A regional forestry and water authority patrols fire lines, dykes and reservoirs that lie hours from any runway. Its rangers work in pairs from a van and have only a clearing or a dyke road to start from. They need a battery-powered fixed-wing drone that takes off and lands vertically, then cruises like an aeroplane. It carries a daylight and a thermal camera that can be aimed in flight, and other payloads on other days.

The fleet is bought by open tender and kept for years. Replacement wings and tail surfaces must therefore go on in the field without hand fitting, and the crew must be able to make the motors dead by hand, whatever the software does. The aircraft flies outdoors, summer and winter, and shows navigation lights.

The maker is a light-aircraft and drone workshop with laminating, sheet forming, casting, moulding, printing, machining, routing, laser cutting, welding and electronics assembly, in house or at regular suppliers, and the usual trade sources for drives and avionics.

| Need | Target or limit |
|---|---|
| Payload | 1.5 kg |
| Endurance | 2 h at 80 km/h, plus 4 min of hover |
| Take-off mass, full payload | 17 kg at most |
| Span | 3.5 m at most |
| Longest piece in the van | 1.5 m |
| Setting up | two people, 15 min, hand tools |
| Gusts and hard landings | 3.5 g |
| Heading in hover | a 90° turn within 4 s |
| Camera view | all round, horizon to straight down |
| Air temperature | -10 to 45 °C |
| Yearly volume | 80 aircraft |

---

**What the brief asks in numbers**

I size for 15 kg at take-off, 147 N. At 80 km/h (22.2 m/s) the dynamic pressure is 302 Pa. A 3.5 g landing is 515 N, which I split as 210 N on each main foot and 95 N on the tail leg.

**1. Separate rotors for lifting and for cruising**

Hover needs 37 N from each of four rotors. Cruise needs about 12 N in all. Tilting rotors would save motors, but one propeller would have to suit both jobs, and each pivot would carry full thrust. I fix four lift rotors on two underwing booms and put one propeller in the nose. The price is four stopped rotors in the air stream.

The 18-inch discs set the plan. Booms 500 mm from the centre leave at least 500 - 229 - 229 = 42 mm between nose disc and lift discs. The front rotors stand 316 mm ahead of the leading edge and the rear ones 468 mm behind it, so the rear discs pass about 5 mm behind the trailing edge.

**2. A long wing, because the battery decides**

A 12-cell, 27 Ah pack holds 44.4 x 27 = 1,199 Wh and weighs 4.4 kg. Cruise at 10 A takes 888 Wh in two hours. Four minutes of hover at 50 A take 148 Wh. That leaves 163 Wh.

Span is 3,086 mm on about 0.645 m². A 2.4 m wing of equal area would add 1.8 N of induced drag, or 67 W at 60% drive efficiency. That is 134 Wh, most of the reserve. Cruise at 444 W requires a lift-to-drag ratio of about 12, with the stopped rotors included.

**3. Turning in hover without a large rotor**

Rotor torque alone turns a wide aircraft slowly. I lean each motor 7° outward: 392 mm x sin 7° = 48 N mm of yaw per newton of thrust. Each propeller's hand is chosen so that its torque, about 22 N mm per newton, adds to this. With 15 N more or less on each rotor, 60 N x 0.070 m = 4.2 N m. On an estimated 4 kg m², a 90° turn takes about 2.5 s.

**4. Drives**

- Lift: 190 rpm/V outrunners, 1.1 N m rated and 2.1 N m peak. Hover takes 0.8 N m. Full thrust of 67 N takes about 1.5 N m, so it is for short bursts. Four give 268 N, 1.8 times the weight.
- Cruise: 12 N x 22.2 m/s at 80% propeller efficiency is 333 W. At 73 turns a second, the slowest that a 305 mm pitch allows, this is 0.73 N m against 1.2 rated.
- Control surfaces: the aileron is the worst, at 302 Pa x 0.509 m x (0.046 m)² x 0.5 = 0.16 N m. The servo gives 0.4 N m rated. Arm and horn are both 16 mm long.
- Camera: the ball is balanced. Reaching 120°/s in 0.1 s takes about 0.003 N m against 0.04 for tilt. Pan has 0.08 N m and a slip ring, so it turns endlessly.

**5. A wing that comes apart on nested tubes**

A one-piece half-wing would be 1,453 mm long with its root pin. That is only 47 mm inside the van's limit, and a damaged tip would mean replacing the panel that carries the boom. I split each side at 106 mm and 820 mm from the centre. A 20/16 mm carbon joiner runs through the body into 22/20 spars, and a 16/14 tube carries each outer wing.

- Outer joint at 3.5 g: 80 N x 0.325 m = 26 N m, 165 MPa in the 16 mm tube.
- Root: 80 N x 1.04 m plus about 56 N x 0.35 m = 103 N m, 228 MPa in the joiner.

Carbon tube with mostly lengthwise fibres should take more than twice that. Pins stop twist, and floating blind-mate connectors close with the joint, so a spare wing should need no fitting.

**6. Shells: formed sheet rather than laminate**

A laminated sandwich would be lighter. But ten large shells an aircraft are 800 a year, each holding a mould while it cures. I form ASA into hollow tools, which give a true outside, and bond the wing skins to routed foam cores and ribs. ASA grows about 3.5 mm over an inner wing from -10 to 45 °C, so each spar is bonded at one rib only and slides in the others.

**7. Booms that shed their front arms**

Boom and arm are 25/23 mm carbon tube. The arm plugs into a threaded aluminium collar, where a key restores the 7°. There 67 N x 0.278 m = 18.6 N m, or 43 MPa in the plain tube. At the front bolt holes it is 23 N m and about 80 MPa.

**8. Standing on rough ground**

A sprung bow of 7075 plate, 4.76 mm thick, and a tail leg hold the camera 133 mm off the ground. At 210 N a foot, 210 x 0.170 m = 36 N m gives at most about 390 MPa across the outer bolt hole, against some 500 MPa yield. An encoder parks the nose propeller's blades level before landing, but a mistaken start on the ground turns them upright. With the bow 60 mm and the tail leg 40 mm shorter, they would reach 17 mm below the feet and shatter beside the crew. Here they end 48 mm above the feet, for about 45 g.

The bow gives about 0.11 mm per newton: 7 mm under the 60 N that a foot carries at rest, and 23 mm at 210 N. At the propeller, ahead of the feet, that is 9 and 30 mm. On flat ground 39 mm are left at rest and 18 mm in the hardest landing.

**9. Power, cooling and stopping**

The anti-spark battery plug is the main switch. A power board feeds five speed controllers and five low-voltage rails. The four lift controllers sit on finned heat sinks in the inner wings' lower skins; the cruise controller sits behind a grille under the nose. Heavy leads pass the wing roots in their own 60 A contacts, and the leads run inside body, wings and booms. A switch in the tail's end opens the enable line of all five controllers without passing the autopilot's processor. On the spine it would sit between the rear discs, where a reaching hand could be cut. The discs reach back to 468 + 229 = 697 mm behind the leading edge and the switch stands at 955 mm, 258 mm clear of them. Below it sits the white tail lamp, on an aluminium strip of 20 x 84 mm that spreads its heat inside the tail. The strip has the same area as the heat sinks in the wing tips.

**Making, at 80 a year**

- Fuselage halves and wing skins: thermoformed ASA, routed. The halves part on the centre plane so that they leave the tool.
- Tail, ribs, fairings, pods and covers: laser-sintered PA12. There are too many shapes for moulds at this volume. Hollow pieces need ways out for the powder, and the ailerons are split in two for the printer.
- Frames, deck and flat ribs: laser-cut plywood; tabs set the deck in its frames. Firewall, controller shelf, autopilot tray and horns: phenolic laminate.
- Collars, ferrules and motor plugs: turned 6061. Heat sinks and the camera's rear cap: milled.
- Bought: motors, controllers, propellers, servos, battery, avionics, cameras, carbon tubes, connectors.

**Assembly and service**

1. Bond frames, trays and seam strips into one fuselage half, then close it.
2. Build each wing panel on its spar: ribs, cores, leads, then the lower skin.
3. Build the booms with their motors and pods.
4. Fit undercarriage and tail, then the inner wings, the booms under them and the outer wings. Add payload and battery. Weigh and balance.
5. Fit the propellers last.

In the field, eight screws and two hand nuts free the wings, tailplanes and front arms. A ninth screw frees the fin: bonded on, it could not be replaced there, so it slides on a tube and a pin like the tailplanes. The payload module comes off downward and opens the avionics bay. Other payloads need their own shell for the same rails and latches; only the camera's is drawn.

**Check against the brief**

| Target | Verdict |
|---|---|
| Payload 1.5 kg | Allowed for in the 15 kg; to be tested |
| 2 h plus hover | 1,036 of 1,199 Wh; to be tested, as drag is estimated. Cold or age that takes 14% of the pack uses up the reserve: its capacity at -10 °C must be known, and the pack enlarged if it falls short |
| 17 kg | About 14.9 kg estimated; to be weighed |
| Span 3.5 m | Met, 3,086 mm |
| Longest piece 1.5 m | Met, body 1,352 mm |
| 15 min; spares without fitting | Time, wings, tailplanes and fin to be tested |
| 3.5 g | Tubes and bow hold by the sums above, but the stress peaks at their holes must still be worked out; the formed shells, nylon pieces and bonded joints need a load test |
| 90° in 4 s | About 2.5 s; to be tested |
| Camera view | Travel met, 20° up to 100° down. View missed in part: the undercarriage and tail leg block strips down to about 30° below the horizon, and the nose propeller sweeps through the view ahead. Would the buyer accept turning the aircraft to see past them? |
| -10 to 45 °C | To be tested |
| Lights, manual stop | Lights met: green and red at the wing tips, white at the tail. The stop switch is reached from behind the discs, but the controllers' order must still demand an enable input that works without their own software |
| 80 a year | Processes chosen for it; printing and forming hours to be worked out |

Weak spots, all still open:

- A nose blade left upright clears flat ground by only 39 mm, so a stone or a tuft can still shatter it. The crew clear the landing spot, and look under the nose before each start. The autopilot must also block the nose motor on the ground, which is not set up yet.
- Hatches are not sealed, and the nose grille and tail vents are open, so I claim no protection against rain. The circuit boards must be coated against moisture, with their contacts and the barometer masked, which the model doesn't call for yet. Flying all year needs more: the hatches must get seals, and the air openings baffles that still pass enough air at 45 °C, proved by a spray test.
- Control surfaces are not mass-balanced; flutter must be tested above cruise speed, and balance weights added if it appears.
- At 45 °C the cameras may reach about 74 °C in cruise, and should run only about ten minutes in still air. If their makers allow less than that heat, the rear cap needs fins.
- In still air at 45 °C the lamp lenses may reach about 66 °C, not far below where PETG softens. They must change to polycarbonate.
- Years of service are not shown: the bow's bolt holes and the arm collars need a fatigue test.

To the buyer: the model that follows still lacks the seals, baffles and board coating against rain. They and the other open points above hold up its release, and so does your answer on the camera's view.

design.py (build123d, millimetres) builds the pieces and their assembly, and ends with product, the parts list, where each made piece names the folder of its shop programs. Its other words: bodies: what moves as one, the first standing still; joins: how the copies of a body hold; joints: a tree, each at 0 in the pose drawn; loops: pins that close a linkage; cables: drawn only; order: each copy with the way it comes from, and how far; show: about six seconds of the product at work; yearly: how many are made in a year; spec: the ratings, loads, sizes and flows of such a product; drives: what moves each axis; tools: tool points with their payload; balances: it walks, flies, swims or balances. Part 1 of 5:

FILE: design.py
"""An electric lift-and-cruise VTOL drone, flying belly up.

Aircraft axes: x to the right wing, y aft from the wing's leading edge, z from the boom tubes toward the belly.
"Upper" and "lower" mean upright flight. The shells of such aircraft are laminates; here formed ASA and printed PA12
"""
import math
from bisect import bisect
from functools import cache
from itertools import accumulate

from build123d import *


CUT, KEEP = Mode.SUBTRACT, Mode.INTERSECT
X, Y, Z = Vector(1, 0, 0), Vector(0, 1, 0), Vector(0, 0, 1)
SIDES = (1, -1)  # right, left

# ---- stock and fits
PLY = 3  # birch plywood of ribs and frames
PRINT_WALL = 1.2
SEAM = 0.08  # half the glue line between two formed halves
PANEL_GAP = 0.4  # round hatches and covers
SLIP = 0.2  # on diameter, for a tube or pin in a printed or cut hole
CLEAR = {2: 2.4, 2.2: 2.5, 2.5: 2.9, 2.9: 3.3, 3: 3.4, 4: 4.5, 5: 5.5}
PILOT = {2.2: 1.7, 2.9: 2.3}
INSERT_LENGTH = {3: 4, 4: 6, 5: 8}

# ---- fuselage: y, half width, top, belly, fullness above, fullness below, height of the widest line
HULL = [(-332, 30, 22, 82, 2, 2, 52), (-292, 44, 5, 93, 2.2, 2.3, 50), (-235, 61, -14, 103, 2.5, 2.7, 46), (-150, 79, -33, 111, 2.9, 3.1, 40),
        (-50, 91, -46, 114, 3.4, 3.3, 30), (40, 94, -52, 114, 3.8, 3.3, 22), (160, 94, -49, 114, 3.8, 3.3, 22), (265, 90, -34, 113, 3.4, 3.2, 30),
        (400, 70, -14, 110, 2.8, 2.8, 46), (550, 51, 3, 103, 2.6, 2.6, 54), (740, 34, 25, 93, 2.5, 2.5, 58), (860, 26, 32, 85, 2.5, 2.5, 58), (955, 14, 39, 78, 2.5, 2.5, 58)]
NOSE_Y, CONE_Y, TAIL_Y, THRUST_Z = HULL[0][0], 630, HULL[-1][0], HULL[0][6]
SHELL, SHELL_BOND, DRAFT = 1.5, 0.15, 1.3  # wall; glue line on its free side; degrees
LINING = SHELL + SHELL_BOND
STRIP = (24, 1.5)  # lap strips behind the seam of the two halves
NOTCH_R = 9  # the router's corner
# openings in the side view: corners (y, z) and their radius
HATCH_OPENING = ([(-304, -60), (-224, 10), (-22, -22), (-5, -41), (14, -44), (14, -70)], 10)
BAY_FRONT, BAY_REAR, BAY_Z = 22, 268, 10
BAY_OPENING = ([(BAY_FRONT, 130), (BAY_FRONT, BAY_Z), (BAY_REAR, BAY_Z), (BAY_REAR, 130)], 20)
GRILLE_OPENING = ([(-277, 130), (-277, 85), (-176, 99), (-176, 130)], NOTCH_R)
GRILLE_SLOTS, GRILLE_WIDTH = [(-273, -254), (-249, -224), (-219, -188)], 42
GEAR_Y, GEAR_Z = -95, 118
GEAR_OPENING = ([(GEAR_Y - 23, 130), (GEAR_Y - 23, 98), (GEAR_Y + 23, 98), (GEAR_Y + 23, 130)], NOTCH_R)
KNOB_Y, KNOB_SEAT, POST_Z, BRIDGE_Z = -228, -18, -8, 14
FIREWALL_Y, FIREWALL, FIREWALL_EDGE = -272, 4, 78
NOSE_FRAME_Y, WING_FRAME_Y, BAY_FRAME_Y, TAIL_FRAME_Y = -183, 16, 271, 450
TRAY_Z, SHELF_Z, DECK_Z = 82, 68, -12
TAB, TRAY_TABS, DECK_TABS = 20, (-32, 32), (-42, 42)
BATTERY, BATTERY_Y = (118, 188, 88), -180
BATTERY_STOP, BATTERY_STOP_XS = (20, 25, 8.3), (-35, 35)  # sponge pads of 12, as a pack of the nominal length squeezes them; they take 186 to 190
STRAP_YS, STRAP, STRAP_SLOT, STRAP_LAP = (-140, -35), (20, 1.2), 2.4, 28  # the lap runs over the top and this far down each side
BOARD, BOARD_Y, BOARD_HOLES, SPACER = (120, 112, 1.6), 88, (110, 102), 8
BATTERY_PADS, CRUISE_PADS = [(8, 50), (17, 50)], [(36, 52), (46, 52)]  # the heavy leads' holes; the battery's minus lies mirrored
WING_PADS = [(52, y) for y in (82, 92, 116, 126)]  # plus and minus of the front, then of the rear lift controller
OUTLET_XS, OUTLET_Y, SERVO_OUTLET_Y = (-40, -10, 20), 109, 139  # front row: enable line, autopilot, payload; rear row: three servo rails
STOP_INLET = (-34, 96)
PILOT_TRAY, PILOT_Y, PILOT_HOLES, DAMPER = (76, 74, 2), 185, (64, 62), 10
BAY_SCREWS, BAY_BUTTON = [(133, 16), (229, 17), (229, 28)], (75, 17, 38, 7)
RAIL, RAIL_FRONT, RAIL_Z, RAIL_TOP = 2.5, -96, (-4, 36), -44
RAIL_WINDOW, RAIL_WINDOW_AT, SLEEVE_RELIEF = (52, 28), (79, -30.5), (79, 20)  # x, z; x, diameter: both are cut across the rail's wall and leave blunt edges
INLET_Y, INLET_Z, INLET, INLET_LENGTH, SIDE_DUCT = 13, -24, (33, 17), 20, (63, 45)
ANTENNA_Y, ANTENNA = 84, (24, 46)
SWITCH_Z, SWITCH, SWITCH_FLANGE, SWITCH_BUTTON = 50, (12, 20), (16, 2), (10, 4)  # the stop switch, in the tail's end behind all discs: diameters and lengths
TAIL_LAMP_Z, TAIL_LAMP_SINK = 69, (20, 84, 1.9)  # the white lamp below it, and its heat sink
COMPASS, COMPASS_Z = (30, 22, 8), 90  # on the tail frame

# ---- wing, in its own frame: the chord plane is z = 0 and the lower surface lies at +z
WING_Z, INCIDENCE = -25.5, 2
ROOT_X, JOINT_X, TIP_X = 106, 820, 1400
ROOT_CHORD, TAPER = 266, 0.08  # at x = 100; chord lost per mm of span
UPPER, LOWER, EDGE = (0.095, 0), (0.037, 0.8), 1.3  # depth / chord and fullness of the nose; half the trailing edge
SKIN, SKIN_BOND = 1.14, 0.2
RIB_INSET = SKIN + SKIN_BOND
WING_TIP = [(1400, 0, 162, 0), (1440, 2, 155, 1.5), (1475, 10, 146, 5.5), (1510, 28, 137, 11), (1532, 58, 130, 15), (1543, 102, 126, 17)]  # x, leading edge, trailing edge, droop
SPAR_Y, SPAR_Z = 58, -5.5
INNER_SPAR, JOINER, OUTER_SPAR = (22, 20), (20, 16), (16, 14)  # carbon tubes, outside and bore
JOINER_X, PLUG_IN_X, OUTER_SPAR_X = 470, 670, 1179  # the joiner's end; the outer spar's ends
# Each spar is bonded in its panel's inboard rib only and slides in the others: from -10 to 45 C the skins grow by 3.5 over it.
LINER_X, INNER_SPAR_X, GROUND = JOINER_X + 0.5, JOINT_X - 3, 0.1  # the liner stops the joiner; tubes that slide are ground this much under size
AILERON_RIB_X, SPAR_RIB_X, CORE_CORNER, LEAD_ROOM = 887, OUTER_SPAR_X - 4, 6.5, 16  # the root plug's leads fan out in their room
END_RIB, DUCT_Y, DUCT_Z = 22, 101, -8
ROOT_PIN, JOINT_PIN, ROOT_TONGUE, ROOT_SCREW_X = (188, -5), (148, -3.5), (140, -7), 98  # y, z
ROOT_EDGE = [(88, -10), (81, 0), (77, 12), (73, 35), (72.5, 70), (73, 115), (77, 150), (80, 185), (79.5, 220), (78, 290)]  # x, y: on the fuselage's back the fairing ends in a land of about 1.5
ROOT_SCREW_AT = (ROOT_SCREW_X, ROOT_TONGUE[0], ROOT_TONGUE[1] - 8)
ROOT_PLUG, ROOT_CONTACTS, JOINT_PLUG, JOINT_PLUG_AT = (50, 12), (-19, -12, 12, 19), (18, 8), (108, -5)
LATCH_Y, LATCH_XS, LATCH_Z, LATCH = 79, (811, 836), 9, (50, 18, 1.9)
SINK_AT, SINK, SINK_BASE, SINK_HOLES, SINK_FINS = (375, 112, 5.4), (100, 68, 5), 3, (90, 58), (11, 7, 2)  # fins: count, pitch, width
ESC, ESC_YS, ESC_EARS = (56, 25, 11), (-13.5, 13.5), 63
DOME_AT, DOME = (680, 97), (38, 9)
LAMP_X, LAMP = 1460, (44, 32, 13)  # width, depth, corner
LAMP_SINK, LAMP_NOTCH = (30, 56, 1.9), (4.2, 14)  # the lamp's heat sink, and its notch for stud and lead
LAMP_SEAT, LAMP_WAY = 5, 7  # in the tip: the depth of the heat sink's seat; the square way that passes the lead beside the heat sink
PITOT_X, PITOT_Z, PITOT = -1132, -2.5, (6, -42, 34)  # diameter, tip, back
AILERON_X, AILERON_SPLIT, AILERON_LUGS, AILERON_HINGE, AILERON_HORN = (890, 1399), 1145, (925, 1145, 1365), 0.75, 1120
SHROUD, WEB_AHEAD, HINGE_WIRE, LUG = 5.5, 13.5, 2, 6
BUSH, BUSH_SEAT, LUG_PLAY = (3.5, 2.04), 3.6, 0.4  # one bush in each lug and one beside it in the control surface, bonded before the wire goes in
KEEPER_SEAT, WIRE_START = (6, 3), 10.2  # a screw shuts the wire's bore

# ---- tail: span station, leading edge, trailing edge, offset
STAB_Z, STAB_DEPTH = 42, 0.055
STAB = [(0, 758, 948, 0), (150, 780, 946, 0), (300, 803, 945, 0), (350, 821, 944, 0), (380, 850, 942, 0), (394, 902, 940, 0)]
ELEVATOR_X, ELEVATOR_Y, ELEVATOR_HORN, STAB_TUBE_Y, STAB_PIN_Y, STAB_BOLT_X = (33.5, 335), 905, 92, 812, 884, 52
STAB_SCREW_Z, STAB_INSERT_Z = -7, 9.6
TAIL_PLUG, TAIL_PLUG_LENGTH, TAIL_DUCT = (14, 7), 9, 9  # the duct passes a servo's plug of 8 x 2.7
STAB_ROOT, STAB_RIBS, STAB_LUGS, STAB_TUBE_X, TAIL_DUCT_Y, FLAP_R = 31.5, (62, 160, 225, 290), (56, 200), 190, 860, 5.4
FIN_Z, FIN_DEPTH = 30, 0.048
FIN = [(-10, 755, 970, 0), (70, 794, 975, 0), (154, 834, 981, 0), (180, 855, 983, 0), (200, 890, 984, 0), (211, 944, 984, 0)]
RUDDER_X, RUDDER_Y, RUDDER_HORN, FIN_TUBE_Y = (10, 188), 925, 95, 840
FIN_ROOT, FIN_RIBS, FIN_LUGS, FIN_TUBE_X, LEG_TUBE_X = 6, (26, 122, 160), (30, 140), (-46, 120), (-48, 170)
FIN_SCREW_X, FIN_INSERT_Z, FIN_PIN_Y, FIN_PIN_X = 34, 9.4, 900, (-6, 24)
LEG_Z, LEG_DEPTH = 82, 0.075
LEG = [(0, 643, 794, 0), (120, 684, 791, 0), (232, 722, 788, 0), (243, 728, 788, 0), (249, 742, 786, 0)]
LEG_SHOE, LEG_PAD = (231, 1.2), (703, 39, 28, 1.5)  # the worn end: from, thicker by; the pad at its root: y, length, width, thickness
LEG_TUBE_Y, TAIL_TUBE, TAIL_EDGE, TAIL_WALL = 730, (10, 8), 0.55, 0.9
VENT_AT, VENT = (758, 65), (48, 20)
FLOOR = FIN[-1][0] - FIN_Z

# ---- servo sets: X along the hinge, Z out of the skin
LEVER, PUSHROD, CLEVIS, HORN, HORN_BASE = 16, 43, 14, 2, (2.5, 16, -2.5)  # horn's base: front, rear, foot
SERVO, SERVO_TABS = ((-38, -3), (-23, 7), (-5, 5)), [(-41.5, -8), (0.5, -18)]
AILERON_WIRE, ELEVATOR_WIRE, RUDDER_WIRE = 570, 304, 180.5
HORN_HOLE, ARM_HOLE = 1.55, 1.53  # for the clevis pins of 1.5
COVER, COVER_Z, COVER_WALL, COVER_SCREWS = ((-55, 15), (-27, 15)), 5.2, 1.6, [(-50.5, 4), (10.5, -14)]

# ---- booms and lift rotors; in a motor's frame Z is the thrust and Y points to the wing
BOOM_X, BOOM_TUBE, CANT = 500, (25, 23), 7
FRONT_Y, REAR_Y, TUBE_END = -316, 468, 62
COLLAR_Y, COLLAR_D, COLLAR_THREAD = -38, 33, (30, 1.5)
FAIRING = [(-16, 16.5, -16.5, 16.5, 2, 2, 0), (15, 17, -26, 17, 3.5, 2, 0), (120, 17.5, -30, 17, 4, 2, 0), (200, 17, -26, 16.5, 3.5, 2, 0), (239, 14.5, -14.5, 14.5, 2, 2, 0)]
BOOM_BOLTS, BOOM_POST_Z, BOOM_BOLT_Z, BOOM_SLEEVE, BOOM_RIB = (30, 172), -13.6, 14.4, (6, 4.2), 36
BOOM_PLUG, BOOM_PLUG_AT, BOOM_PLUG_LENGTH, BOOM_SOCKET_LENGTH = (10, 44), (102, -13), 23.2, 16  # the plug stands on the tube's floor
POD = [(-47, 5, -7, 3, 2.2, 2.2, -2), (-43, 14, -11.5, 7, 2.5, 2.3, -2), (-29, 25, -15, 13, 3.4, 2.6, -2), (-8, 31.5, -15.5, 16, 4.5, 3, -2),
       (12, 31, -15.5, 16.5, 4.5, 3, -2), (33, 25, -15.5, 16.5, 4, 2.8, -2), (54, 18, -15.5, 15, 3, 2.3, -1), (73, 14.2, -14.2, 14.2, 2, 2, 0)]
POD_SCREWS, POD_SCREW_Z, POD_VENT, POD_COLLAR = [(15.5, 31), (-15.5, 31)], -12.4, (22, 40), 23
PLATE_Z, PLATE, PLUG_HEAD, PLUG_SCREWS = -7, 3.42, 26, [(x, y) for x in (-7.2, 7.2) for y in (41, 53)]
SPIGOT_D, SPIGOT, SPIGOT_LEAD, SPIGOT_BORE, WIRE_BORE = BOOM_TUBE[1] - 0.1, 35, 0.8, 19, 9
PLUG_SHOULDER, PLUG_FLOOR, PLUG_TAP = 2, 2, 8
COLLAR_LENGTH, NUT = 22, (34, 37, -11, 6)  # nut: barrel, grip ring, from, to
COLLAR_SEAT, THREAD_LENGTH, COLLAR_RELIEF, NUT_RELIEF, NUT_LIP = 10, 10, (27.6, 3.15), (30.4, 4), 25.4  # reliefs: diameter, width
FLANGE, FLANGE_LEAD, LOCK_CORD = (28, 3), 0.5, 1.5  # the O-ring in the nut's relief is squeezed 20% on the flange
KEY_D, KEY_HOLE, KEY_Z, KEYWAY = 3, 2.97, -7.5, (3.1, 9.3)  # the key is in its way 2 before the phase plug meets its socket
PHASE_PLUG, PHASE_LENGTHS, PHASE_GAP = (15, 8), (12, 14), 0.6  # plug and socket
CLOCK_PIN, CLOCK_HOLE, CLOCK_Z, COLLAR_CLOCK_Z, CLOCK_NOTCH = (2, 5), 1.98, 3.5, -16.5, 2.1  # a pin in a notch of the tube sets each bonded fitting's angle
# The lift motor's high base carries its blades clear of pod and boom, and its bell clear of the leads.
LIFT_MOTOR, CRUISE_MOTOR = (52, 39, 6, 25, 3, 10), (50, 58, 8, 30, 4, 5)  # bell, height, shaft, screw circle, screw, base
MOTOR_BEARINGS = {6: (13, 5), 8: (16, 5)}  # 686 and 688
FIREWALL_BORE, PARKING_MAGNET, PARKING_ENCODER = 15, (6, 3, -4), (19, 6)  # magnet: diameter, thickness, place on the shaft
HUB, HUB_SCREWS, CAP = (28, 8), 18, 1.9
LIFT_BLADE, LIFT_PITCH = [(9, 15, 0, 6), (36, 20, -1, 4.6), (70, 45, -11, 3.8), (120, 34, -6, 3), (176, 23, -1, 2.2), (222, 16, 2, 1.5), (229, 11, 2, 1.2)], 203  # radius, chord, offset, thickness
CRUISE_BLADE, CRUISE_PITCH = [(9, 15, 0, 7), (36, 15, 0, 6), (86, 37, 0, 5), (130, 35, 0, 4), (186, 23, 0, 2.6), (220, 12, 0, 1.7), (229, 6, 0, 1.2)], 305
CRUISE_HUB, CRUISE_RAKE, CRUISE_ANGLE, DRIVE_PINS = (28, 10), 6, 9, [(0, 9.5), (0, -9.5)]
BACKPLATE, SPINNER_D, SPINNER_Z, SHAFT_END = 9, 60, (64.2, 96.2), 86  # from the firewall
BACKPLATE_DISC, REGISTER, REGISTER_TOP, SPINNER_SCREW_Z = (62, 64), 56.6, 65.5, 91
PIN_HOLE, AIR_HOLE, AIR_CIRCLE = 3.3, 9, (42, 6)  # circle and count
CRUISE_ESC, CRUISE_ESC_Y, CRUISE_ESC_EARS = (38, 66, 15), -226, 50
EAR, GRILLE_POSTS = 2, [(side * CRUISE_ESC_EARS / 2, CRUISE_ESC_Y) for side in SIDES]

# ---- landing gear: a flat middle, a knee and a rolled leg on each side
BOW, BOW_FLAT, BOW_KNEE, BOW_STRAIGHT, BOW_ARC, BOW_END = 4.76, 49, (28, 40), 7, (44, 240), 60  # bends: angle, inside radius
BOW_WIDTH, BOW_TIP, BOW_BOLTS = 30, 18, (-40, -16, 16, 40)
BOW_ROUND = 1  # on its four long edges, by which the aircraft is lifted
FOOT, FOOT_SOCKET = (44, 13), 8

# ---- gimbal, about the ball's centre
GIMBAL_AT, BALL_R, BALL_SIDE, BALL_CAP, BALL_TILT = (0, 121, 156), 41, 27, 22, 12
CHEEK_R, CHEEK, CHEEK_WALL = 29, (28, 34, 39), 2.5
TILT_RANGE, STOP_R, STOP_ANGLE, OVERRUN = (-20, 100), 20, 130, 3  # the stop pin keeps an unpowered ball from winding up its lead
CHEEK_POCKET, BARB, CAP_SCREWS = 26, 0.6, [(-10, 26), (-10, -26)]
BASE_R, BASE_Z, BASE_SCREWS, YOKE_Z = 63, -39, 57.5, -55
BASE_FLOAT, ENCODER, ENCODER_X, ENCODER_Y = 1.5, (30, 30, 8), 4.5, BALL_CAP - 0.05  # room round the base on its gel mounts; the video encoder and its seat in the ball
BALL_WALL, BALL_NOSE, CAP_FACE = 1.4, -20, BALL_CAP + 0.05  # the ball is solid ahead of its nose line, which balances the metal cap
CAP_LIP, CAP_BORE, CAP_LIP_Y = (25.4, 32.7), (24.2, 31), BALL_CAP - 2  # outside and inside of the lip: half width, radius
CAP_RIBS, CAP_FILLET = [(-13.5, -6.5), (8.5, 11.5)], 3.2  # the first also carries the screws
THERMAL_PAD, THERMAL_PAD_Z = (16, 7), 10.5  # pads of 2.5, squeezed between the cameras' backs and the encoder
WINDOWS = [(8, -14, 25), (8, 17, 19)]  # x, z, diameter: daylight and thermal
WINDOW_RELIEF = 3  # behind each pane
PAN_MOTOR, TILT_MOTOR, PAN_CIRCLES, TILT_CIRCLES = (40, 20, 12.6), (35, 14, 5), (30, 22), (22, 13)
TRUNNION, TILT_BEARING, CAMERA, SLIP_RING = (10, 6.5, 16), (10, 19, 5), 20, (12.4, 19, 7.8)
TRUNNION_FIT, TRUNNION_FLANGE, TRUNNION_LENGTH = 0.008, 1.5, CHEEK[0] + CHEEK_WALL - BALL_SIDE + TILT_BEARING[2]  # k5 in the bearing
BEARING_SEAT = TILT_BEARING[1] + 0.02  # H7, bonded
CAMERA_Y, CONTROLLER, CONTROLLER_Y, CONTROLLER_Z = (-26, -18, 12), (60, 40, 14), 222, 109.6  # camera: lens, shoulder, back

AIR = Pos(0, 0, FLOOR)
WING = AIR * Pos(0, 0, WING_Z) * Rot(INCIDENCE, 0, 0)
TO_WING = WING.inverse() * AIR
STAB_FRAME = Pos(0, 0, STAB_Z)
FIN_FRAME = Plane((0, 0, FIN_Z), -Z, X).location
LEG_FRAME = Plane((0, 0, LEG_Z), Z, -X).location
GIMBAL = AIR * Pos(GIMBAL_AT)
BALL = GIMBAL * Rot(-BALL_TILT, 0, 0)


# ---------------------------------------------------------------- features
def block(xs, ys, zs, mode=Mode.ADD, r=0, on=Location()):
    """A rectangle with corners r, extruded along Z of the frame on."""
    with BuildSketch(Plane(on * Pos(sum(xs) / 2, sum(ys) / 2, min(zs)))) as plan:
        if r:
            RectangleRounded(abs(xs[1] - xs[0]), abs(ys[1] - ys[0]), r)
        else:
            Rectangle(abs(xs[1] - xs[0]), abs(ys[1] - ys[0]))
    extrude(plan.sketch, abs(zs[1] - zs[0]), mode=mode)


def peg(at, along, d, length, mode=Mode.ADD, on=Location()):
    """A round boss or hole from a point along a direction."""
    add(Solid.make_cylinder(d / 2, length, Plane(at, z_dir=along)).moved(on), mode=mode)


def turned(profile, mode=Mode.ADD, on=Location(), angle=360):
    """Corners (r, z), revolved about Z of the frame on."""
    add(Solid.revolve(Face(Wire.make_polygon([(r, 0, z) for r, z in profile])), angle, Axis.Z).moved(on), mode=mode)


def about(centre, size):
    return centre - size / 2, centre + size / 2


def corners(size, y=0):
    return [(i * size[0] / 2, y + j * size[1] / 2) for i in SIDES for j in SIDES]


def circle_of(d, count, start=0):
    return [(d / 2 * math.cos(a), d / 2 * math.sin(a)) for a in (math.radians(start + 360 * k / count) for k in range(count))]


def mirrored(piece):
    """The left-hand piece to a right-hand one."""
    with BuildPart() as part:
        add(piece.mirror(Plane.YZ))
    return part.part


ACROSS = Plane.YZ.location  # sketch in (y, z), extrude along x
ALONG = Plane.XZ.location  # sketch in (x, z), extrude toward the nose


# ---------------------------------------------------------------- lofted bodies
def blend(rows, u):
    """The row at station u, on curves that pass through the rows and never overshoot them."""
    rates = [[(q - p) / (b[0] - a[0]) for p, q in zip(a, b)] for a, b in zip(rows, rows[1:])]
    slopes = [rates[0], *([2 * p * q / (p + q) if p * q > 0 else 0 for p, q in zip(a, b)] for a, b in zip(rates, rates[1:])), rates[-1]]
    if not rows[0][0] <= u <= rows[-1][0]:
        k = 0 if u < rows[0][0] else -1
        return [v + m * (u - rows[k][0]) * (i < 4) for i, (v, m) in enumerate(zip(rows[k], slopes[k]))]
    k = min(bisect([r[0] for r in rows], u), len(rows) - 1) - 1
    h = rows[k + 1][0] - rows[k][0]
    t = (u - rows[k][0]) / h
    return [(1 + 2 * t) * (1 - t) ** 2 * a + t * (1 - t) ** 2 * h * p + t * t * (3 - 2 * t) * b + t * t * (t - 1) * h * q for a, b, p, q in zip(rows[k], rows[k + 1], slopes[k], slopes[k + 1])]


def section_point(row, t, draft):
    """A superellipse in (x, z); t runs from 0 on the +z centre line to pi on the -z one."""
    _, half, z0, z1, n0, n1, mid = row
    high, n = (z1 - mid, n1) if t < math.pi / 2 else (mid - z0, n0)
    x = half * round(math.sin(t), 12) ** (2 / n)
    return Vector(x, 0, mid + (high - x * math.tan(math.radians(draft))) * math.copysign(abs(math.cos(t)) ** (2 / n), math.cos(t)))


def flank(rows, y, side=1, inset=0, draft=0):
    """One side of a body's section at y, inset square to its skin."""
    row, fore, aft = (blend(rows, u) for u in (y, y - 1, y + 1))
    fine = [section_point(row, k * math.pi / 120, draft) for k in range(121)]
    run = [0, *accumulate((b - a).length for a, b in zip(fine, fine[1:]))]
    points = []
    for step in range(15):
        k = min(bisect(run, run[-1] * step / 14), 120) - 1
        t = min((k + (run[-1] * step / 14 - run[k]) / (run[k + 1] - run[k])) * math.pi / 120, math.pi)
        out = (section_point(row, t + 0.001, draft) - section_point(row, t - 0.001, draft)).cross(Y).normalized() if 0 < step < 14 else Z * math.cos(t)
        slope = out.dot(section_point(aft, t, draft) - section_point(fore, t, draft)) / 2
        point = section_point(row, t, draft) - out * (inset * math.hypot(1, slope))
        points.append(Vector(side * point.X, y, point.Z))
    ways = [Vector(way * side, 0, -math.tan(math.radians(draft))).normalized() * (points[1] - points[0]).length for way in SIDES]
    return Edge.make_spline(points, ways, parameters=list(range(15)), scale=False)


def stations(a, b, step):
    count = max(round((b - a) / step), 4)
    return [a + (b - a) * k / count for k in range(count + 1)]


def body(rows, inset, ys, draft=0):
    return Solid.make_loft([Wire([flank(rows, y, side, inset, draft) for side in SIDES]) for y in ys])


@cache
def hull(inset, y0, y1):
    """The fuselage between two stations, inset from its outer skin."""
    return body(HULL, inset, stations(y0, y1, 28), DRAFT)


def opening(shape, grow=0):
    """The prism of an opening in the fuselage's side view."""
    points, r = shape
    with BuildSketch(Plane.YZ.offset(-120)) as side_view:
        Polygon(*points, align=None)
        fillet(side_view.vertices(), r)
        if grow:
            offset(amount=grow)
    return Solid.extrude(side_view.sketch.face(), 240 * X)


def depth_at(s, length, shape, edge):
    """Height of an airfoil's surface over its chord, at the share s of it."""
    naca = 2.969 * math.sqrt(s) - 1.26 * s - 3.516 * s ** 2 + 2.843 * s ** 3 - 1.036 * s ** 4
    return shape[0] * length * naca * (1 + shape[1] * (1 - s) ** 6) + edge * s


def surface(x, lead, length, shape, edge, side, inset=0, end=1, lift=0, start=0):
    """One side of an airfoil, from its nose to the share end of its chord."""
    points = [Vector(x, lead + inset, lift + side * start)]
    for k in range(1, 13):
        s = end * (k / 12) ** 2
        slope = (depth_at(s + 1e-5, length, shape, edge) - depth_at(s - 1e-5, length, shape, edge)) / (2e-5 * length)
        normal = inset / math.hypot(1, slope)
        points.append(Vector(x, lead + s * length + normal * slope * (k < 12), lift + side * (depth_at(s, length, shape, edge) - normal)))
    return Edge.make_spline(points, parameters=list(range(13)))


def foil(x, lead, length, upper, lower, edges, inset=0, end=1, lift=0):
    a, b = (surface(x, lead, length, shape, edge, side, inset, end, lift) for shape, edge, side in zip((upper, lower), edges, (-1, 1)))
    return Wire([a, Edge.make_line(a @ 1, b @ 1), b])


def chord(x):
    return ROOT_CHORD - TAPER * (abs(x) - 100)


def wing_foil(x, inset=0, end=1, like=None):
    return foil(x, 0, chord(like or x), UPPER, LOWER, (EDGE, EDGE), inset, end)


@cache
def wing(x0, x1, inset=0, end=1, like=None):
    """The wing between two stations; like: with that station's section all along."""
    return Solid.make_loft([wing_foil(x, inset, end, like) for x in (x0, x1)], ruled=True)


def outline_steps(rows, count, first=None, last=None):
    """Span stations at even steps along the leading edge."""
    fine = stations(first or rows[0][0], last or rows[-1][0], 0.5)
    leads = [blend(rows, x)[1] for x in fine]
    run = [0, *accumulate(math.hypot(fine[1] - fine[0], b - a) for a, b in zip(leads, leads[1:]))]
    return [fine[min(bisect(run, run[-1] * k / count) - 1, len(fine) - 1)] for k in range(count)] + [fine[-1]]


def blade(rows, upper, lower, edge, inset=0, first=None, last=None, rear=None, count=14):
    """A tip or tail surface; with inset, the room inside it, which ends at y = rear or at 0.8 of the chord."""
    sections = []
    for x in outline_steps(rows, count, first, last):
        _, lead, trail, lift = blend(rows, x)
        end = (rear - lead) / (trail - lead) if rear else 0.8 if inset else 1
        sections.append(foil(x, lead, trail - lead, upper, lower, (edge, edge), inset, end, lift))
    return Solid.make_loft(sections)


def propeller_blade(rows, pitch, hand, rake=0):
    """One blade along +X that thrusts along +Z; hand 1 turns anticlockwise about Z."""
    sections = []
    for r in stations(rows[0][0], rows[-1][0], 10):
        _, width, shift, thick = blend(rows, r)
        angle = min(math.degrees(math.atan(pitch / (2 * math.pi * r))), 0.55 * (r - rows[0][0]))
        under = 0.05 + 0.25 * math.exp(-(r / 50) ** 2)  # share of the thickness under the chord: nearly flat outboard
        section = foil(0, -width / 2 - shift, width, (under * thick / width, 0), ((1 - under) * thick / width, 0), (0.2, 0.2), lift=(under - 0.5) * thick)
        sections.append(section.moved(Pos(r, 0, max(r - rows[1][0], 0) * math.tan(math.radians(rake))) * Rot(-angle, 0, 0)))
    solid = Solid.make_loft(sections)
    return solid.mirror(Plane.XZ) if hand > 0 else solid


def motor_frame(side, y):
    thrust = Vector(side * math.sin(math.radians(CANT)), 0, -math.cos(math.radians(CANT)))
    return AIR * Plane((side * BOOM_X, y, 0), (Y if y < 0 else -Y).cross(thrust), thrust).location


def bow_path():
    """Stations along half of the bow's inner face: point (x, z), heading, and length along the neutral line."""
    path = [(Vector(0, BOW), 0, 0)]
    for length, (angle, r) in ((BOW_FLAT, BOW_KNEE), (BOW_STRAIGHT, BOW_ARC), (BOW_END, (0, 0))):
        point, heading, run = path[-1]
        point += X.rotate(Axis.Z, heading) * length
        path.append((point, heading, run + length))
        if angle:
            point += (Y.rotate(Axis.Z, heading) - Y.rotate(Axis.Z, heading + angle)) * r
            path.append((point, heading + angle, run + length + math.radians(angle) * (r + BOW / 2)))
    return path


ROTORS = [(side, y) for side in SIDES for y in (FRONT_Y, REAR_Y)]
MOTORS = [motor_frame(side, y) for side, y in ROTORS]
# Right front and left rear turn anticlockwise from above, the others clockwise, so that each rotor's torque yaws the aircraft the same way as its outward cant.
# The autopilot mixes them as a quad X: more thrust on the anticlockwise pair turns the nose to the right. Each propeller's hand is the one that its cant calls for
HANDS = [1 if side * y < 0 else -1 for side, y in ROTORS]
HUB_Z = PLATE_Z + LIFT_MOTOR[1]
CRUISE = AIR * Plane((0, FIREWALL_Y, THRUST_Z), X, -Y).location
CRUISE_ROTOR = CRUISE * Rot(0, 0, CRUISE_ANGLE)
COLLARS = [AIR * Plane((side * BOOM_X, COLLAR_Y, 0), X, -Y).location for side in SIDES]
PLUG = Pos(0, TUBE_END, 0) * Rot(-90, 0, 0)
SINKS = [Pos(side * SINK_AT[0], *SINK_AT[1:]) * Rot(-INCIDENCE, 0, 0) for side in SIDES]


def hull_x(y, z, inset=0):
    """Half the fuselage's width at a height."""
    _, half, z0, z1, n0, n1, mid = blend(HULL, y)
    high, n = (z1 - mid, n1) if z > mid else (mid - z0, n0)
    return (half - inset) * (1 - (abs(z - mid) / (high - inset)) ** n) ** (1 / n)


def inside_hull(y, z):
    return blend(HULL, y)[2] < z < blend(HULL, y)[3]


def wing_z(x, y, side=1, inset=0):
    """Height of the wing's lower (1) or upper (-1) surface."""
    return side * (depth_at(y / chord(x), chord(x), LOWER if side > 0 else UPPER, EDGE) - inset)


def on_wing(y, z):
    """A point of the wing's section in the fuselage's side view."""
    point = (TO_WING.inverse() * Pos(0, y, z)).position
    return point.Y, point.Z


def aileron_hinge(x):
    """The hinge's place in the section at x, and the radius of the aileron's nose."""
    y = AILERON_HINGE * chord(x)
    return y, (wing_z(x, y) + wing_z(x, y, -1)) / 2, (wing_z(x, y) - wing_z(x, y, -1)) / 2


def aileron_frame(x, side=1):
    a, b = (Vector(side * u, *aileron_hinge(u)[:2]) for u in (x, x + 1))
    along = (b - a).normalized() * side
    return Plane(a, along, Z - along * along.Z).location


class ServoSet:
    """A servo, its arm, pushrod and horn: a parallelogram. hand 1 has the servo's case on the -X side of its arm."""

    def __init__(self, name, hinge, hand, rise, tilt, throw):
        self.name, self.hinge, self.hand, self.throw = name, hinge, hand, throw
        slope = math.degrees(math.asin(rise / PUSHROD))
        self.arm = hinge * Pos(0, -math.sqrt(PUSHROD ** 2 - rise ** 2), rise)
        self.pack = self.arm * Rot(tilt, 0, 0)
        self.rod = self.arm * Pos(0, 0, LEVER) * Rot(-slope, 0, 0)


AILERON_SERVO, ELEVATOR_SERVO, RUDDER_SERVO = (4, -2.2, 20), (2.6, -4.3, 25), (1.9, -3.4, 25)  # rise over the hinge, tilt, throw
AILERON_SET = ServoSet("aileron", aileron_frame(AILERON_HORN), 1, *AILERON_SERVO)
ELEVATOR_SET = ServoSet("elevator", Pos(ELEVATOR_HORN, ELEVATOR_Y, 0), -1, *ELEVATOR_SERVO)
RUDDER_SET = ServoSet("rudder", Pos(RUDDER_HORN, RUDDER_Y, 0), 1, *RUDDER_SERVO)
SERVO_SETS = [ServoSet("right aileron", WING * AILERON_SET.hinge, 1, *AILERON_SERVO),
              ServoSet("left aileron", WING * aileron_frame(AILERON_HORN, -1), -1, *AILERON_SERVO),
              ServoSet("right elevator", AIR * STAB_FRAME * ELEVATOR_SET.hinge, -1, *ELEVATOR_SERVO),
              ServoSet("left elevator", AIR * STAB_FRAME * Pos(-ELEVATOR_HORN, ELEVATOR_Y, 0), 1, *ELEVATOR_SERVO),
              ServoSet("rudder", AIR * FIN_FRAME * RUDDER_SET.hinge, 1, *RUDDER_SERVO)]


# ---------------------------------------------------------------- fuselage
OPENINGS = {"hatch": HATCH_OPENING, "payload bay": BAY_OPENING, "grille": GRILLE_OPENING, "gear block": GEAR_OPENING}
SLEEVE_AT, SLEEVE_HOLE = on_wing(SPAR_Y, SPAR_Z), INNER_SPAR[0] + 2 * SLIP
ROOT_WINDOW = ([on_wing(DUCT_Y + i * (ROOT_PLUG[0] / 2 + 1), DUCT_Z + j * 9) for i, j in ((-1, -1), (1, -1), (1, 1), (-1, 1))], 8.5)  # behind the wing's socket
ANTENNA_Z, ANTENNA_HOLE = blend(HULL, ANTENNA_Y)[2], 8
SWITCH_SEAT, TAIL_LAMP_SEAT = (Pos(0, TAIL_Y, z) * Rot(-90, 0, 0) for z in (SWITCH_Z, TAIL_LAMP_Z))  # Z points aft
ROUND_HULL, CONE_SPIGOT = ((-120, 120), (-80, 140)), 16


def spine_holes():
    """For the satellite antenna."""
    peg((0, ANTENNA_Y, ANTENNA_Z - 2), Z, ANTENNA_HOLE, 8, CUT)


@cache
def make_right_fuselage_half():
    with BuildPart() as part:
        add(hull(0, NOSE_Y - 10, CONE_Y + 10))
        block((SEAM, 120), (NOSE_Y, CONE_Y - SEAM), ROUND_HULL[1], KEEP)
        add(hull(SHELL, NOSE_Y - 10, CONE_Y + 10), mode=CUT)
        for shape in (*OPENINGS.values(), ROOT_WINDOW):
            add(opening(shape), mode=CUT)
        peg((0, *SLEEVE_AT), X, SLEEVE_HOLE, 120, CUT)
        spine_holes()
    return part.part


def make_left_fuselage_half():
    return mirrored(make_right_fuselage_half())


def seam_strip(ys, zs):
    """It laps 12 on each half, and sets the two flush."""
    span = (NOSE_Y - 10, CONE_Y + 10)
    with BuildPart() as part:
        add(hull(LINING, *span))
        block(about(0, STRIP[0]), ys, zs, KEEP)
        add(hull(LINING + STRIP[1], *span), mode=CUT)
        spine_holes()
    return part.part


REAR_SEAM = (BAY_FRAME_Y + PLY + SLIP, CONE_Y - CONE_SPIGOT - SLIP)


def make_roof_strip():
    return seam_strip((WING_FRAME_Y + 8, BAY_FRAME_Y - SLIP), (ROUND_HULL[1][0], THRUST_Z))


def make_spine_strip():
    return seam_strip(REAR_SEAM, (ROUND_HULL[1][0], THRUST_Z))


def make_keel_strip():
    return seam_strip(REAR_SEAM, (THRUST_Z, ROUND_HULL[1][1]))


def make_hatch():
    span, top = (-262, 30), blend(HULL, WING_FRAME_Y)[2]
    with BuildPart() as part:
        add(hull(0, *span))
        add(opening(HATCH_OPENING, -PANEL_GAP), mode=KEEP)
        with BuildPart(mode=CUT):
            add(hull(PRINT_WALL, *span))
            for y in (-150, -70):  # stiffening hoops
                block(ROUND_HULL[0], about(y, PRINT_WALL), ROUND_HULL[1], CUT)
        add(hull(5, *span), mode=CUT)
        peg((0, KNOB_Y, KNOB_SEAT), Z, 12, POST_Z - KNOB_SEAT)
        peg((0, KNOB_Y, KNOB_SEAT), Z, CLEAR[4], 20, CUT)
        block((-14, 14), (2, 12), (top + 1.2, top + 4.6))  # tongue
        block((-14, 14), (2, WING_FRAME_Y + 5), (top + 2.4, top + 4.6), r=3)
    return part.part


def make_hatch_bridge():
    with BuildPart() as part:
        block(ROUND_HULL[0], about(KNOB_Y, 18), (BRIDGE_Z, BRIDGE_Z + 9))
        add(hull(LINING, KNOB_Y - 15, KNOB_Y + 15), mode=KEEP)
        block((-46, 46), about(KNOB_Y, 14), (BRIDGE_Z + 2, BRIDGE_Z + 9), CUT, r=3)
        peg((0, KNOB_Y, POST_Z), Z, 11, BRIDGE_Z - POST_Z + 1)
        insert_hole((0, KNOB_Y, POST_Z), Z, 4)
        for x, y in GRILLE_POSTS:  # for the screwdriver
            peg((x, y, BRIDGE_Z), Z, 8, 2, CUT)
    return part.part


def insert_hole(at, along, d, on=Location(), deeper=3):
    """The seat of a heat-set insert, and room for the screw's tip."""
    peg(at, along, d + 1, INSERT_LENGTH[d] + deeper, CUT, on)


def make_nose_grille():
    span = (-292, -160)
    with BuildPart() as part:
        add(hull(-1.5, *span))
        add(opening(GRILLE_OPENING, 3.5), mode=KEEP)
        with BuildPart(mode=CUT):  # its rim lies on the shell
            add(hull(-SHELL_BOND, *span))
            add(opening(GRILLE_OPENING, -PANEL_GAP), mode=CUT)
        add(hull(1, *span), mode=CUT)
        for ys in GRILLE_SLOTS:
            block(about(0, GRILLE_WIDTH), ys, (70, 130), CUT, r=2.5)
        with BuildPart():  # posts that stand on the speed controller's ears
            for x, y in GRILLE_POSTS:
                peg((x, y, SHELF_Z + PLY + EAR), Z, 7, 40)
                peg((x, y, SHELF_Z + PLY + EAR), Z, PILOT[2.9], 10, CUT)
            add(hull(0, *span), mode=KEEP)
    return part.part


def make_gear_block():
    seam = (GRILLE_OPENING[0][-1][0] + 2, WING_FRAME_Y - SLIP)
    span = (seam[0] - 8, seam[1] + 8)
    with BuildPart() as part:
        add(hull(0, *span))
        add(opening(GEAR_OPENING, -SLIP), mode=KEEP)
        with BuildPart():  # lip and the belly's seam strip, bonded inside the shell
            add(opening(GEAR_OPENING, 7))
            block(about(0, STRIP[0]), seam, (TRAY_Z, ROUND_HULL[1][1]))
            add(hull(LINING, *span), mode=KEEP)
        add(hull(LINING + STRIP[1], *span), mode=CUT)
        with BuildPart():
            for z, size in ((100, (128, 38)), (GEAR_Z, (120, BOW_WIDTH + 4))):
                with BuildSketch(Plane.XY.offset(z)), Locations((0, GEAR_Y)):
                    RectangleRounded(*size, 9)
            loft()
        block((-52, 52), about(GEAR_Y, 30), (TRAY_Z + PLY, 101), r=4)  # stands on the battery tray
        with BuildPart(mode=CUT):
            block((-50, 50), about(GEAR_Y, 26), (TRAY_Z, GEAR_Z - 4), r=2)
            for x in BOW_BOLTS:
                peg((x, GEAR_Y, TRAY_Z), Z, 12, 40, CUT)
                block(about(x, 2), about(GEAR_Y, 30), (TRAY_Z, GEAR_Z), CUT)
        for x in BOW_BOLTS:
            insert_hole((x, GEAR_Y, GEAR_Z), -Z, 5, deeper=30)
    return part.part


def make_payload_shell():
    span, (y, z, length, height) = (BAY_FRONT - 8, BAY_REAR + 8), BAY_BUTTON
    centre, well, ledge = Pos(GIMBAL_AT), BASE_R + BASE_FLOAT, BASE_Z - DAMPER
    with BuildPart() as part:
        add(hull(0, *span))
        add(opening(BAY_OPENING, -PANEL_GAP), mode=KEEP)
        with BuildPart(mode=CUT):
            add(hull(PRINT_WALL, *span))
            block(ROUND_HULL[0], (BAY_FRONT + 2, BAY_REAR - 2), (RAIL_Z[1], 140), KEEP)
            for x in (-22, 22):  # pads for the gimbal's controller
                block(about(x, 10), about(CONTROLLER_Y, CONTROLLER[1]), (CONTROLLER_Z, 140), CUT)
        with BuildPart(mode=CUT):  # thicker where it lies on the rails; low walls at both ends
            add(hull(LINING - 0.1, *span))
            block(ROUND_HULL[0], span, (0, RAIL_Z[1] + 24), KEEP)
        peg((0, 0, YOKE_Z), Z, 2 * well + 0.4, 30, CUT, centre)
        turned([(BASE_R - 10.5, ledge), (well, ledge), (well, BASE_Z + 1.6), (well + 1.5, BASE_Z + 1.6), (well + 1.5, YOKE_Z),
                (well, YOKE_Z), (well, ledge - 2), (BASE_R - 10.5, ledge - 2)], on=centre)
        for u, v in circle_of(2 * BASE_SCREWS, 4):  # seats of the gel mounts
            peg((u, v, ledge), -Z, 8, 7, on=centre)
            insert_hole((u, v, ledge), -Z, 3, centre)
        block(about(y, length), about(z, height), (-120, 120), CUT, r=3, on=ACROSS)
        for v, w in BAY_SCREWS:
            peg((-120, v, w), X, CLEAR[3], 240, CUT)
            for side in SIDES:
                peg((side * bay_seat(v, w), v, w), side * X, 6.4, 3, CUT)
    return part.part


def bay_seat(y, z):
    return round(hull_x(y, z) - 0.3, 1)


@cache
def make_right_rail():  # the longeron beside the openings
    span, (y, z, length, height) = (RAIL_FRONT - 8, BAY_FRAME_Y + 8), BAY_BUTTON
    with BuildPart() as part:
        add(hull(LINING, *span))
        with BuildSketch(Plane.YZ.offset(62)):
            Polygon((RAIL_FRONT, RAIL_Z[1]), (RAIL_FRONT, RAIL_Z[0]), (WING_FRAME_Y + 6, RAIL_Z[0]), (WING_FRAME_Y + 20, RAIL_TOP), (140, RAIL_TOP), (140, -28), (170, -14),
                    (BAY_FRAME_Y - 1, -4), (BAY_FRAME_Y - 1, RAIL_Z[1]), align=None)
        extrude(amount=50, dir=X, mode=KEEP)
        with BuildPart(mode=CUT):
            add(hull(LINING + RAIL, *span))
            peg((68, *SLEEVE_AT), X, INNER_SPAR[0] + 5, 40, CUT)
            for v, w in BAY_SCREWS:
                peg((hull_x(v, w) - 10, v, w), X, 9, 12, CUT)
        peg((0, *SLEEVE_AT), X, SLEEVE_HOLE - SLIP, 120, CUT)
        peg((SLEEVE_RELIEF[0], *SLEEVE_AT), -Z, SLEEVE_RELIEF[1], 20, CUT)
        block(*(about(0, size) for size in RAIL_WINDOW), (-10, 10), CUT, NOTCH_R, Plane((RAIL_WINDOW_AT[0], DUCT_Y, RAIL_WINDOW_AT[1]), Y, X - Z).location)  # the wing's leads
        for v, w in BAY_SCREWS:
            peg((70, v, w), X, 4, 40, CUT)
        block(about(y, length + 1), about(z, height + 1), (70, 120), CUT, r=3, on=ACROSS)
    return part.part


def make_left_rail():
    return mirrored(make_right_rail())


def make_payload_latch():
    """A leaf whose button springs into the payload shell's slot and holds it until the screws are in; Z points outward, and the shell comes from +Y."""
    _, _, length, height = BAY_BUTTON
    top = RAIL + LINING + 0.25
    with BuildPart() as part:
        block((-length / 2, length / 2 + 30), about(0, height + 3), (-1.9, -0.3), r=2)
        block((length / 2 + 18, length / 2 + 30), about(0, height + 3), (-0.4, 0), r=2)
        block(about(0, length - 0.6), about(0, height - 0.3), (-0.3, top), r=2.8)
        with BuildSketch(Plane.YZ):  # lead-in
            Polygon((height / 2, RAIL - 0.3), (height / 2, top), (0.3, top), align=None)
        extrude(amount=length / 2, both=True, mode=CUT)
    return part.part


def frame_outline(y, thickness, inset=LINING):
    """The fuselage's lining at a frame's narrower face, laid flat."""
    y += thickness * (y > 40)
    return Face(Wire([flank(HULL, y, side, inset, DRAFT) for side in SIDES])).moved((Pos(0, y, 0) * ALONG).inverse())


def tab_slots(xs, z):
    with BuildSketch() as slots, Locations(*[(x, z + PLY / 2) for x in xs]):
        Rectangle(TAB + SLIP, PLY + SLIP)
    return slots.sketch


def make_firewall():
    with BuildPart() as part:
        with BuildSketch():
            add(frame_outline(FIREWALL_Y, FIREWALL))
            with Locations((0, FIREWALL_EDGE)):
                Rectangle(120, 40, align=(Align.CENTER, Align.MIN), mode=CUT)
            add(tab_slots([0], SHELF_Z), mode=CUT)
            with Locations((0, THRUST_Z)):
                Circle(FIREWALL_BORE / 2, mode=CUT)
                with Locations(*circle_of(CRUISE_MOTOR[3], 4, 45)):
                    Circle(CLEAR[4] / 2, mode=CUT)
                with Locations((-34, 0), (34, 0), (0, -34)):  # cooling air and the phase leads
                    Circle(8, mode=CUT)
        extrude(amount=FIREWALL)
    return part.part

def make_firewall_ring():  # takes the thrust into the shell; its two tongues back the nose's seam
    span, ring = (NOSE_Y - 8, FIREWALL_Y + 8), (FIREWALL_Y - 14, FIREWALL_Y)
    with BuildPart() as part:
        block(about(0, STRIP[0]), (NOSE_Y + 1, ring[0]), ROUND_HULL[1])
        add(hull(LINING + STRIP[1], *span), mode=CUT)
        with BuildPart():
            block(ROUND_HULL[0], ring, ROUND_HULL[1])
            add(hull(LINING + 4, *span), mode=CUT)
        add(hull(LINING, *span), mode=KEEP)
        block(ROUND_HULL[0], (FIREWALL_Y - 7, span[1]), (FIREWALL_EDGE, 140), CUT)
    return part.part


def make_nose_frame():  # the battery's front stop
    with BuildPart() as part:
        with BuildSketch():
            add(frame_outline(NOSE_FRAME_Y, PLY))
            with Locations((0, 52)):
                Rectangle(200, 76, mode=KEEP)
            with Locations((0, 43)):
                RectangleRounded(90, 34, 10, mode=CUT)
            with Locations(*[(side * SIDE_DUCT[0], SIDE_DUCT[1]) for side in SIDES]):
                Circle(4.5, mode=CUT)
            add(tab_slots([0], SHELF_Z), mode=CUT)
            add(tab_slots(TRAY_TABS, TRAY_Z), mode=CUT)
        extrude(amount=PLY)
    return part.part


def make_wing_frame():
    top, rail_x = blend(HULL, WING_FRAME_Y)[2], hull_x(WING_FRAME_Y, RAIL_Z[0], LINING + RAIL) - 0.5
    with BuildPart() as part:
        with BuildSketch():
            add(frame_outline(WING_FRAME_Y, PLY))
            with Locations((0, 31)):
                RectangleRounded(150, 48, 12, mode=CUT)
            with Locations(*[(side * (rail_x + 10), sum(RAIL_Z) / 2) for side in SIDES]):
                Rectangle(20, RAIL_Z[1] - RAIL_Z[0] + 1, mode=CUT)
            with Locations((0, top)):  # the hatch's tongue
                Rectangle(29, 13, mode=CUT)
            with Locations((0, INLET_Z)):
                Rectangle(INLET[0] + SLIP, INLET[1] + SLIP, mode=CUT)
            with Locations((0, 98)):
                SlotOverall(70, 12, mode=CUT)
            add(tab_slots(TRAY_TABS, TRAY_Z), mode=CUT)
            add(tab_slots(DECK_TABS, DECK_Z), mode=CUT)
        extrude(amount=PLY)
    return part.part


def make_bay_frame():
    with BuildPart() as part:
        with BuildSketch():
            add(frame_outline(BAY_FRAME_Y, PLY))
            with Locations((0, 48)):
                RectangleRounded(146, 94, 34, mode=CUT)
            add(tab_slots(DECK_TABS, DECK_Z), mode=CUT)
        extrude(amount=PLY)
    return part.part


def make_tail_frame():
    with BuildPart() as part:
        with BuildSketch():
            add(frame_outline(TAIL_FRAME_Y, PLY))
            with BuildSketch(mode=CUT):  # notches for the seam strips
                Rectangle(STRIP[0] + 2 * SLIP, 300)
                add(frame_outline(TAIL_FRAME_Y, PLY, LINING + STRIP[1] + 0.1), mode=CUT)
            with Locations((0, 43)):
                RectangleRounded(94, 68, 32, mode=CUT)
        extrude(amount=PLY)
    return part.part


def tabs(xs, ys):
    with BuildSketch() as ears, Locations(*[(x, sum(ys) / 2) for x in xs]):
        Rectangle(TAB, ys[1] - ys[0])
    return ears.sketch


def make_battery_tray():
    front, rear = NOSE_FRAME_Y + PLY, WING_FRAME_Y
    edge = [(math.floor(hull_x(y, TRAY_Z + PLY, LINING) - 1.5), y) for y in (front, -140, -80, rear)]
    with BuildPart() as part:
        with BuildSketch():
            Polygon(*edge, *[(-x, y) for x, y in edge[::-1]], align=None)
            add(tabs(TRAY_TABS, (front - PLY, rear + PLY)))
            with Locations(*[(side * (BATTERY[0] + STRAP_SLOT - SLIP) / 2, y) for side in SIDES for y in STRAP_YS]):
                Rectangle(STRAP_SLOT, STRAP[0] + 2 * SLIP, mode=CUT)
            with Locations((0, -145), (0, -32)):
                RectangleRounded(80, 44, 12, mode=CUT)
        extrude(amount=PLY)
    return part.part


def make_controller_shelf():
    front, rear = FIREWALL_Y + FIREWALL, NOSE_FRAME_Y
    with BuildPart() as part:
        with BuildSketch():
            with Locations((0, (front + rear) / 2)):
                Rectangle(62, rear - front)
            add(tabs([0], (front - FIREWALL, rear + PLY)))
            with Locations(*GRILLE_POSTS):
                Circle(CLEAR[2.9] / 2, mode=CUT)
        extrude(amount=PLY)
    return part.part


def make_avionics_deck():
    front, rear = WING_FRAME_Y + PLY, BAY_FRAME_Y
    with BuildPart() as part:
        with BuildSketch():
            with Locations((0, (front + rear) / 2)):
                Rectangle(140, rear - front)
            add(tabs(DECK_TABS, (front - PLY, rear + PLY)))
            with Locations((0, 45)):  # the battery's leads
                RectangleRounded(52, 34, 6, mode=CUT)
            with Locations((0, 102)):
                RectangleRounded(64, 56, 8, mode=CUT)
            with Locations(*[(side * 53, y) for side in SIDES for y in (104, 175)]):  # the wings' supply and signal leads
                RectangleRounded(18, 56, 6, mode=CUT)
            with Locations(*corners(BOARD_HOLES, BOARD_Y), *corners(PILOT_HOLES, PILOT_Y)):
                Circle(CLEAR[3] / 2, mode=CUT)
        extrude(amount=PLY)
    return part.part


def make_autopilot_tray():
    with BuildPart() as part:
        with BuildSketch():
            RectangleRounded(*PILOT_TRAY[:2], 6)
            with Locations(*corners(PILOT_HOLES)):
                Circle(CLEAR[3] / 2, mode=CUT)
        extrude(amount=PILOT_TRAY[2])
    return part.part


def make_power_board():
    with BuildPart() as part:
        with BuildSketch():
            RectangleRounded(*BOARD[:2], 3)
            with Locations(*corners(BOARD_HOLES)):
                Circle(1.6, mode=CUT)
            for pads, sides, d in ((BATTERY_PADS, SIDES, 4.4), (CRUISE_PADS, [1], 3.75), (WING_PADS, SIDES, 3.75)):  # for leads of 6 and 4 mm2
                with Locations(*[(side * x, y - BOARD_Y) for side in sides for x, y in pads]):
                    Circle(d / 2, mode=CUT)
        extrude(amount=BOARD[2])
    return part.part


# ---------------------------------------------------------------- landing gear
def make_gear_bow():
    path = bow_path()
    with BuildPart() as part:
        for (a, h0, s0), (b, h1, s1) in zip(path, path[1:]):
            def cut_across(point, heading, run):
                centre, out = Vector(point.X, 0, point.Y), Vector(math.sin(math.radians(heading)), 0, -math.cos(math.radians(heading)))
                section = Face.make_rect(BOW, bow_width(run))
                return section.fillet_2d(BOW_ROUND, section.vertices()).outer_wire().moved(Plane(centre + out * (BOW / 2), out, out.cross(Y)).location)
            if h0 == h1:
                add(Solid.make_loft([cut_across(a, h0, s0), cut_across(b, h1, s1)], ruled=True))
            else:
                r = (b - a).length / (2 * math.sin(math.radians(h1 - h0) / 2))
                add(Solid.make_loft([cut_across(a + (Y.rotate(Axis.Z, h0) - Y.rotate(Axis.Z, h0 + (h1 - h0) * k / 6)) * r, h0 + (h1 - h0) * k / 6, s0 + (s1 - s0) * k / 6) for k in range(7)]))
        mirror(about=Plane.YZ)
        for x in BOW_BOLTS:
            peg((x, 0, 0), Z, CLEAR[5], BOW, CUT)
    return part.part


def bow_width(run):
    """Full width to the end of the knee's straight, then tapering to the foot."""
    start, end = bow_path()[3][2], bow_path()[4][2]
    return BOW_WIDTH + (BOW_TIP - BOW_WIDTH) * min(max((run - start) / (end - start), 0), 1)


def foot_frame(side):
    point, heading, _ = bow_path()[-1]
    along = Vector(side * math.cos(math.radians(heading)), 0, math.sin(math.radians(heading)))
    out = Vector(side * along.Z, 0, -abs(along.X))
    return AIR * Pos(0, GEAR_Y, GEAR_Z) * Plane(Vector(side * point.X, 0, point.Y) + out * (BOW / 2), Y, along).location


def make_foot():
    with BuildPart() as part:
        with BuildSketch(Plane.XZ):
            with Locations((0, -2)):
                SlotOverall(*FOOT)
            split(bisect_by=Plane((0, -2, 0), z_dir=Y))
        revolve(axis=Axis((0, 0, -2), X))
        block(about(0, BOW_TIP + 4), about(0, BOW + 4), (-FOOT_SOCKET - 2, -2), r=2)
        block(about(0, BOW_TIP + 0.4), about(0, BOW + 0.4), (-FOOT_SOCKET - 2, 0), CUT)
    return part.part


# ---------------------------------------------------------------- wing
INNER_SPAN, OUTER_SPAN = (ROOT_X, JOINT_X - 0.3), (JOINT_X + 0.3, TIP_X)
OUTER_DUCT = (90, -4.5)
BOOM_SOCKET = TO_WING * Pos(0, BOOM_PLUG_AT[0], BOOM_PLUG_AT[1] - PANEL_GAP)
BOOM_POSTS = [TO_WING * Pos(0, y, BOOM_POST_Z) for y in BOOM_BOLTS]
BOOM_POST_D, LATCH_POST_D, PITOT_NOTCH = 11, 8, (9.4, 9)
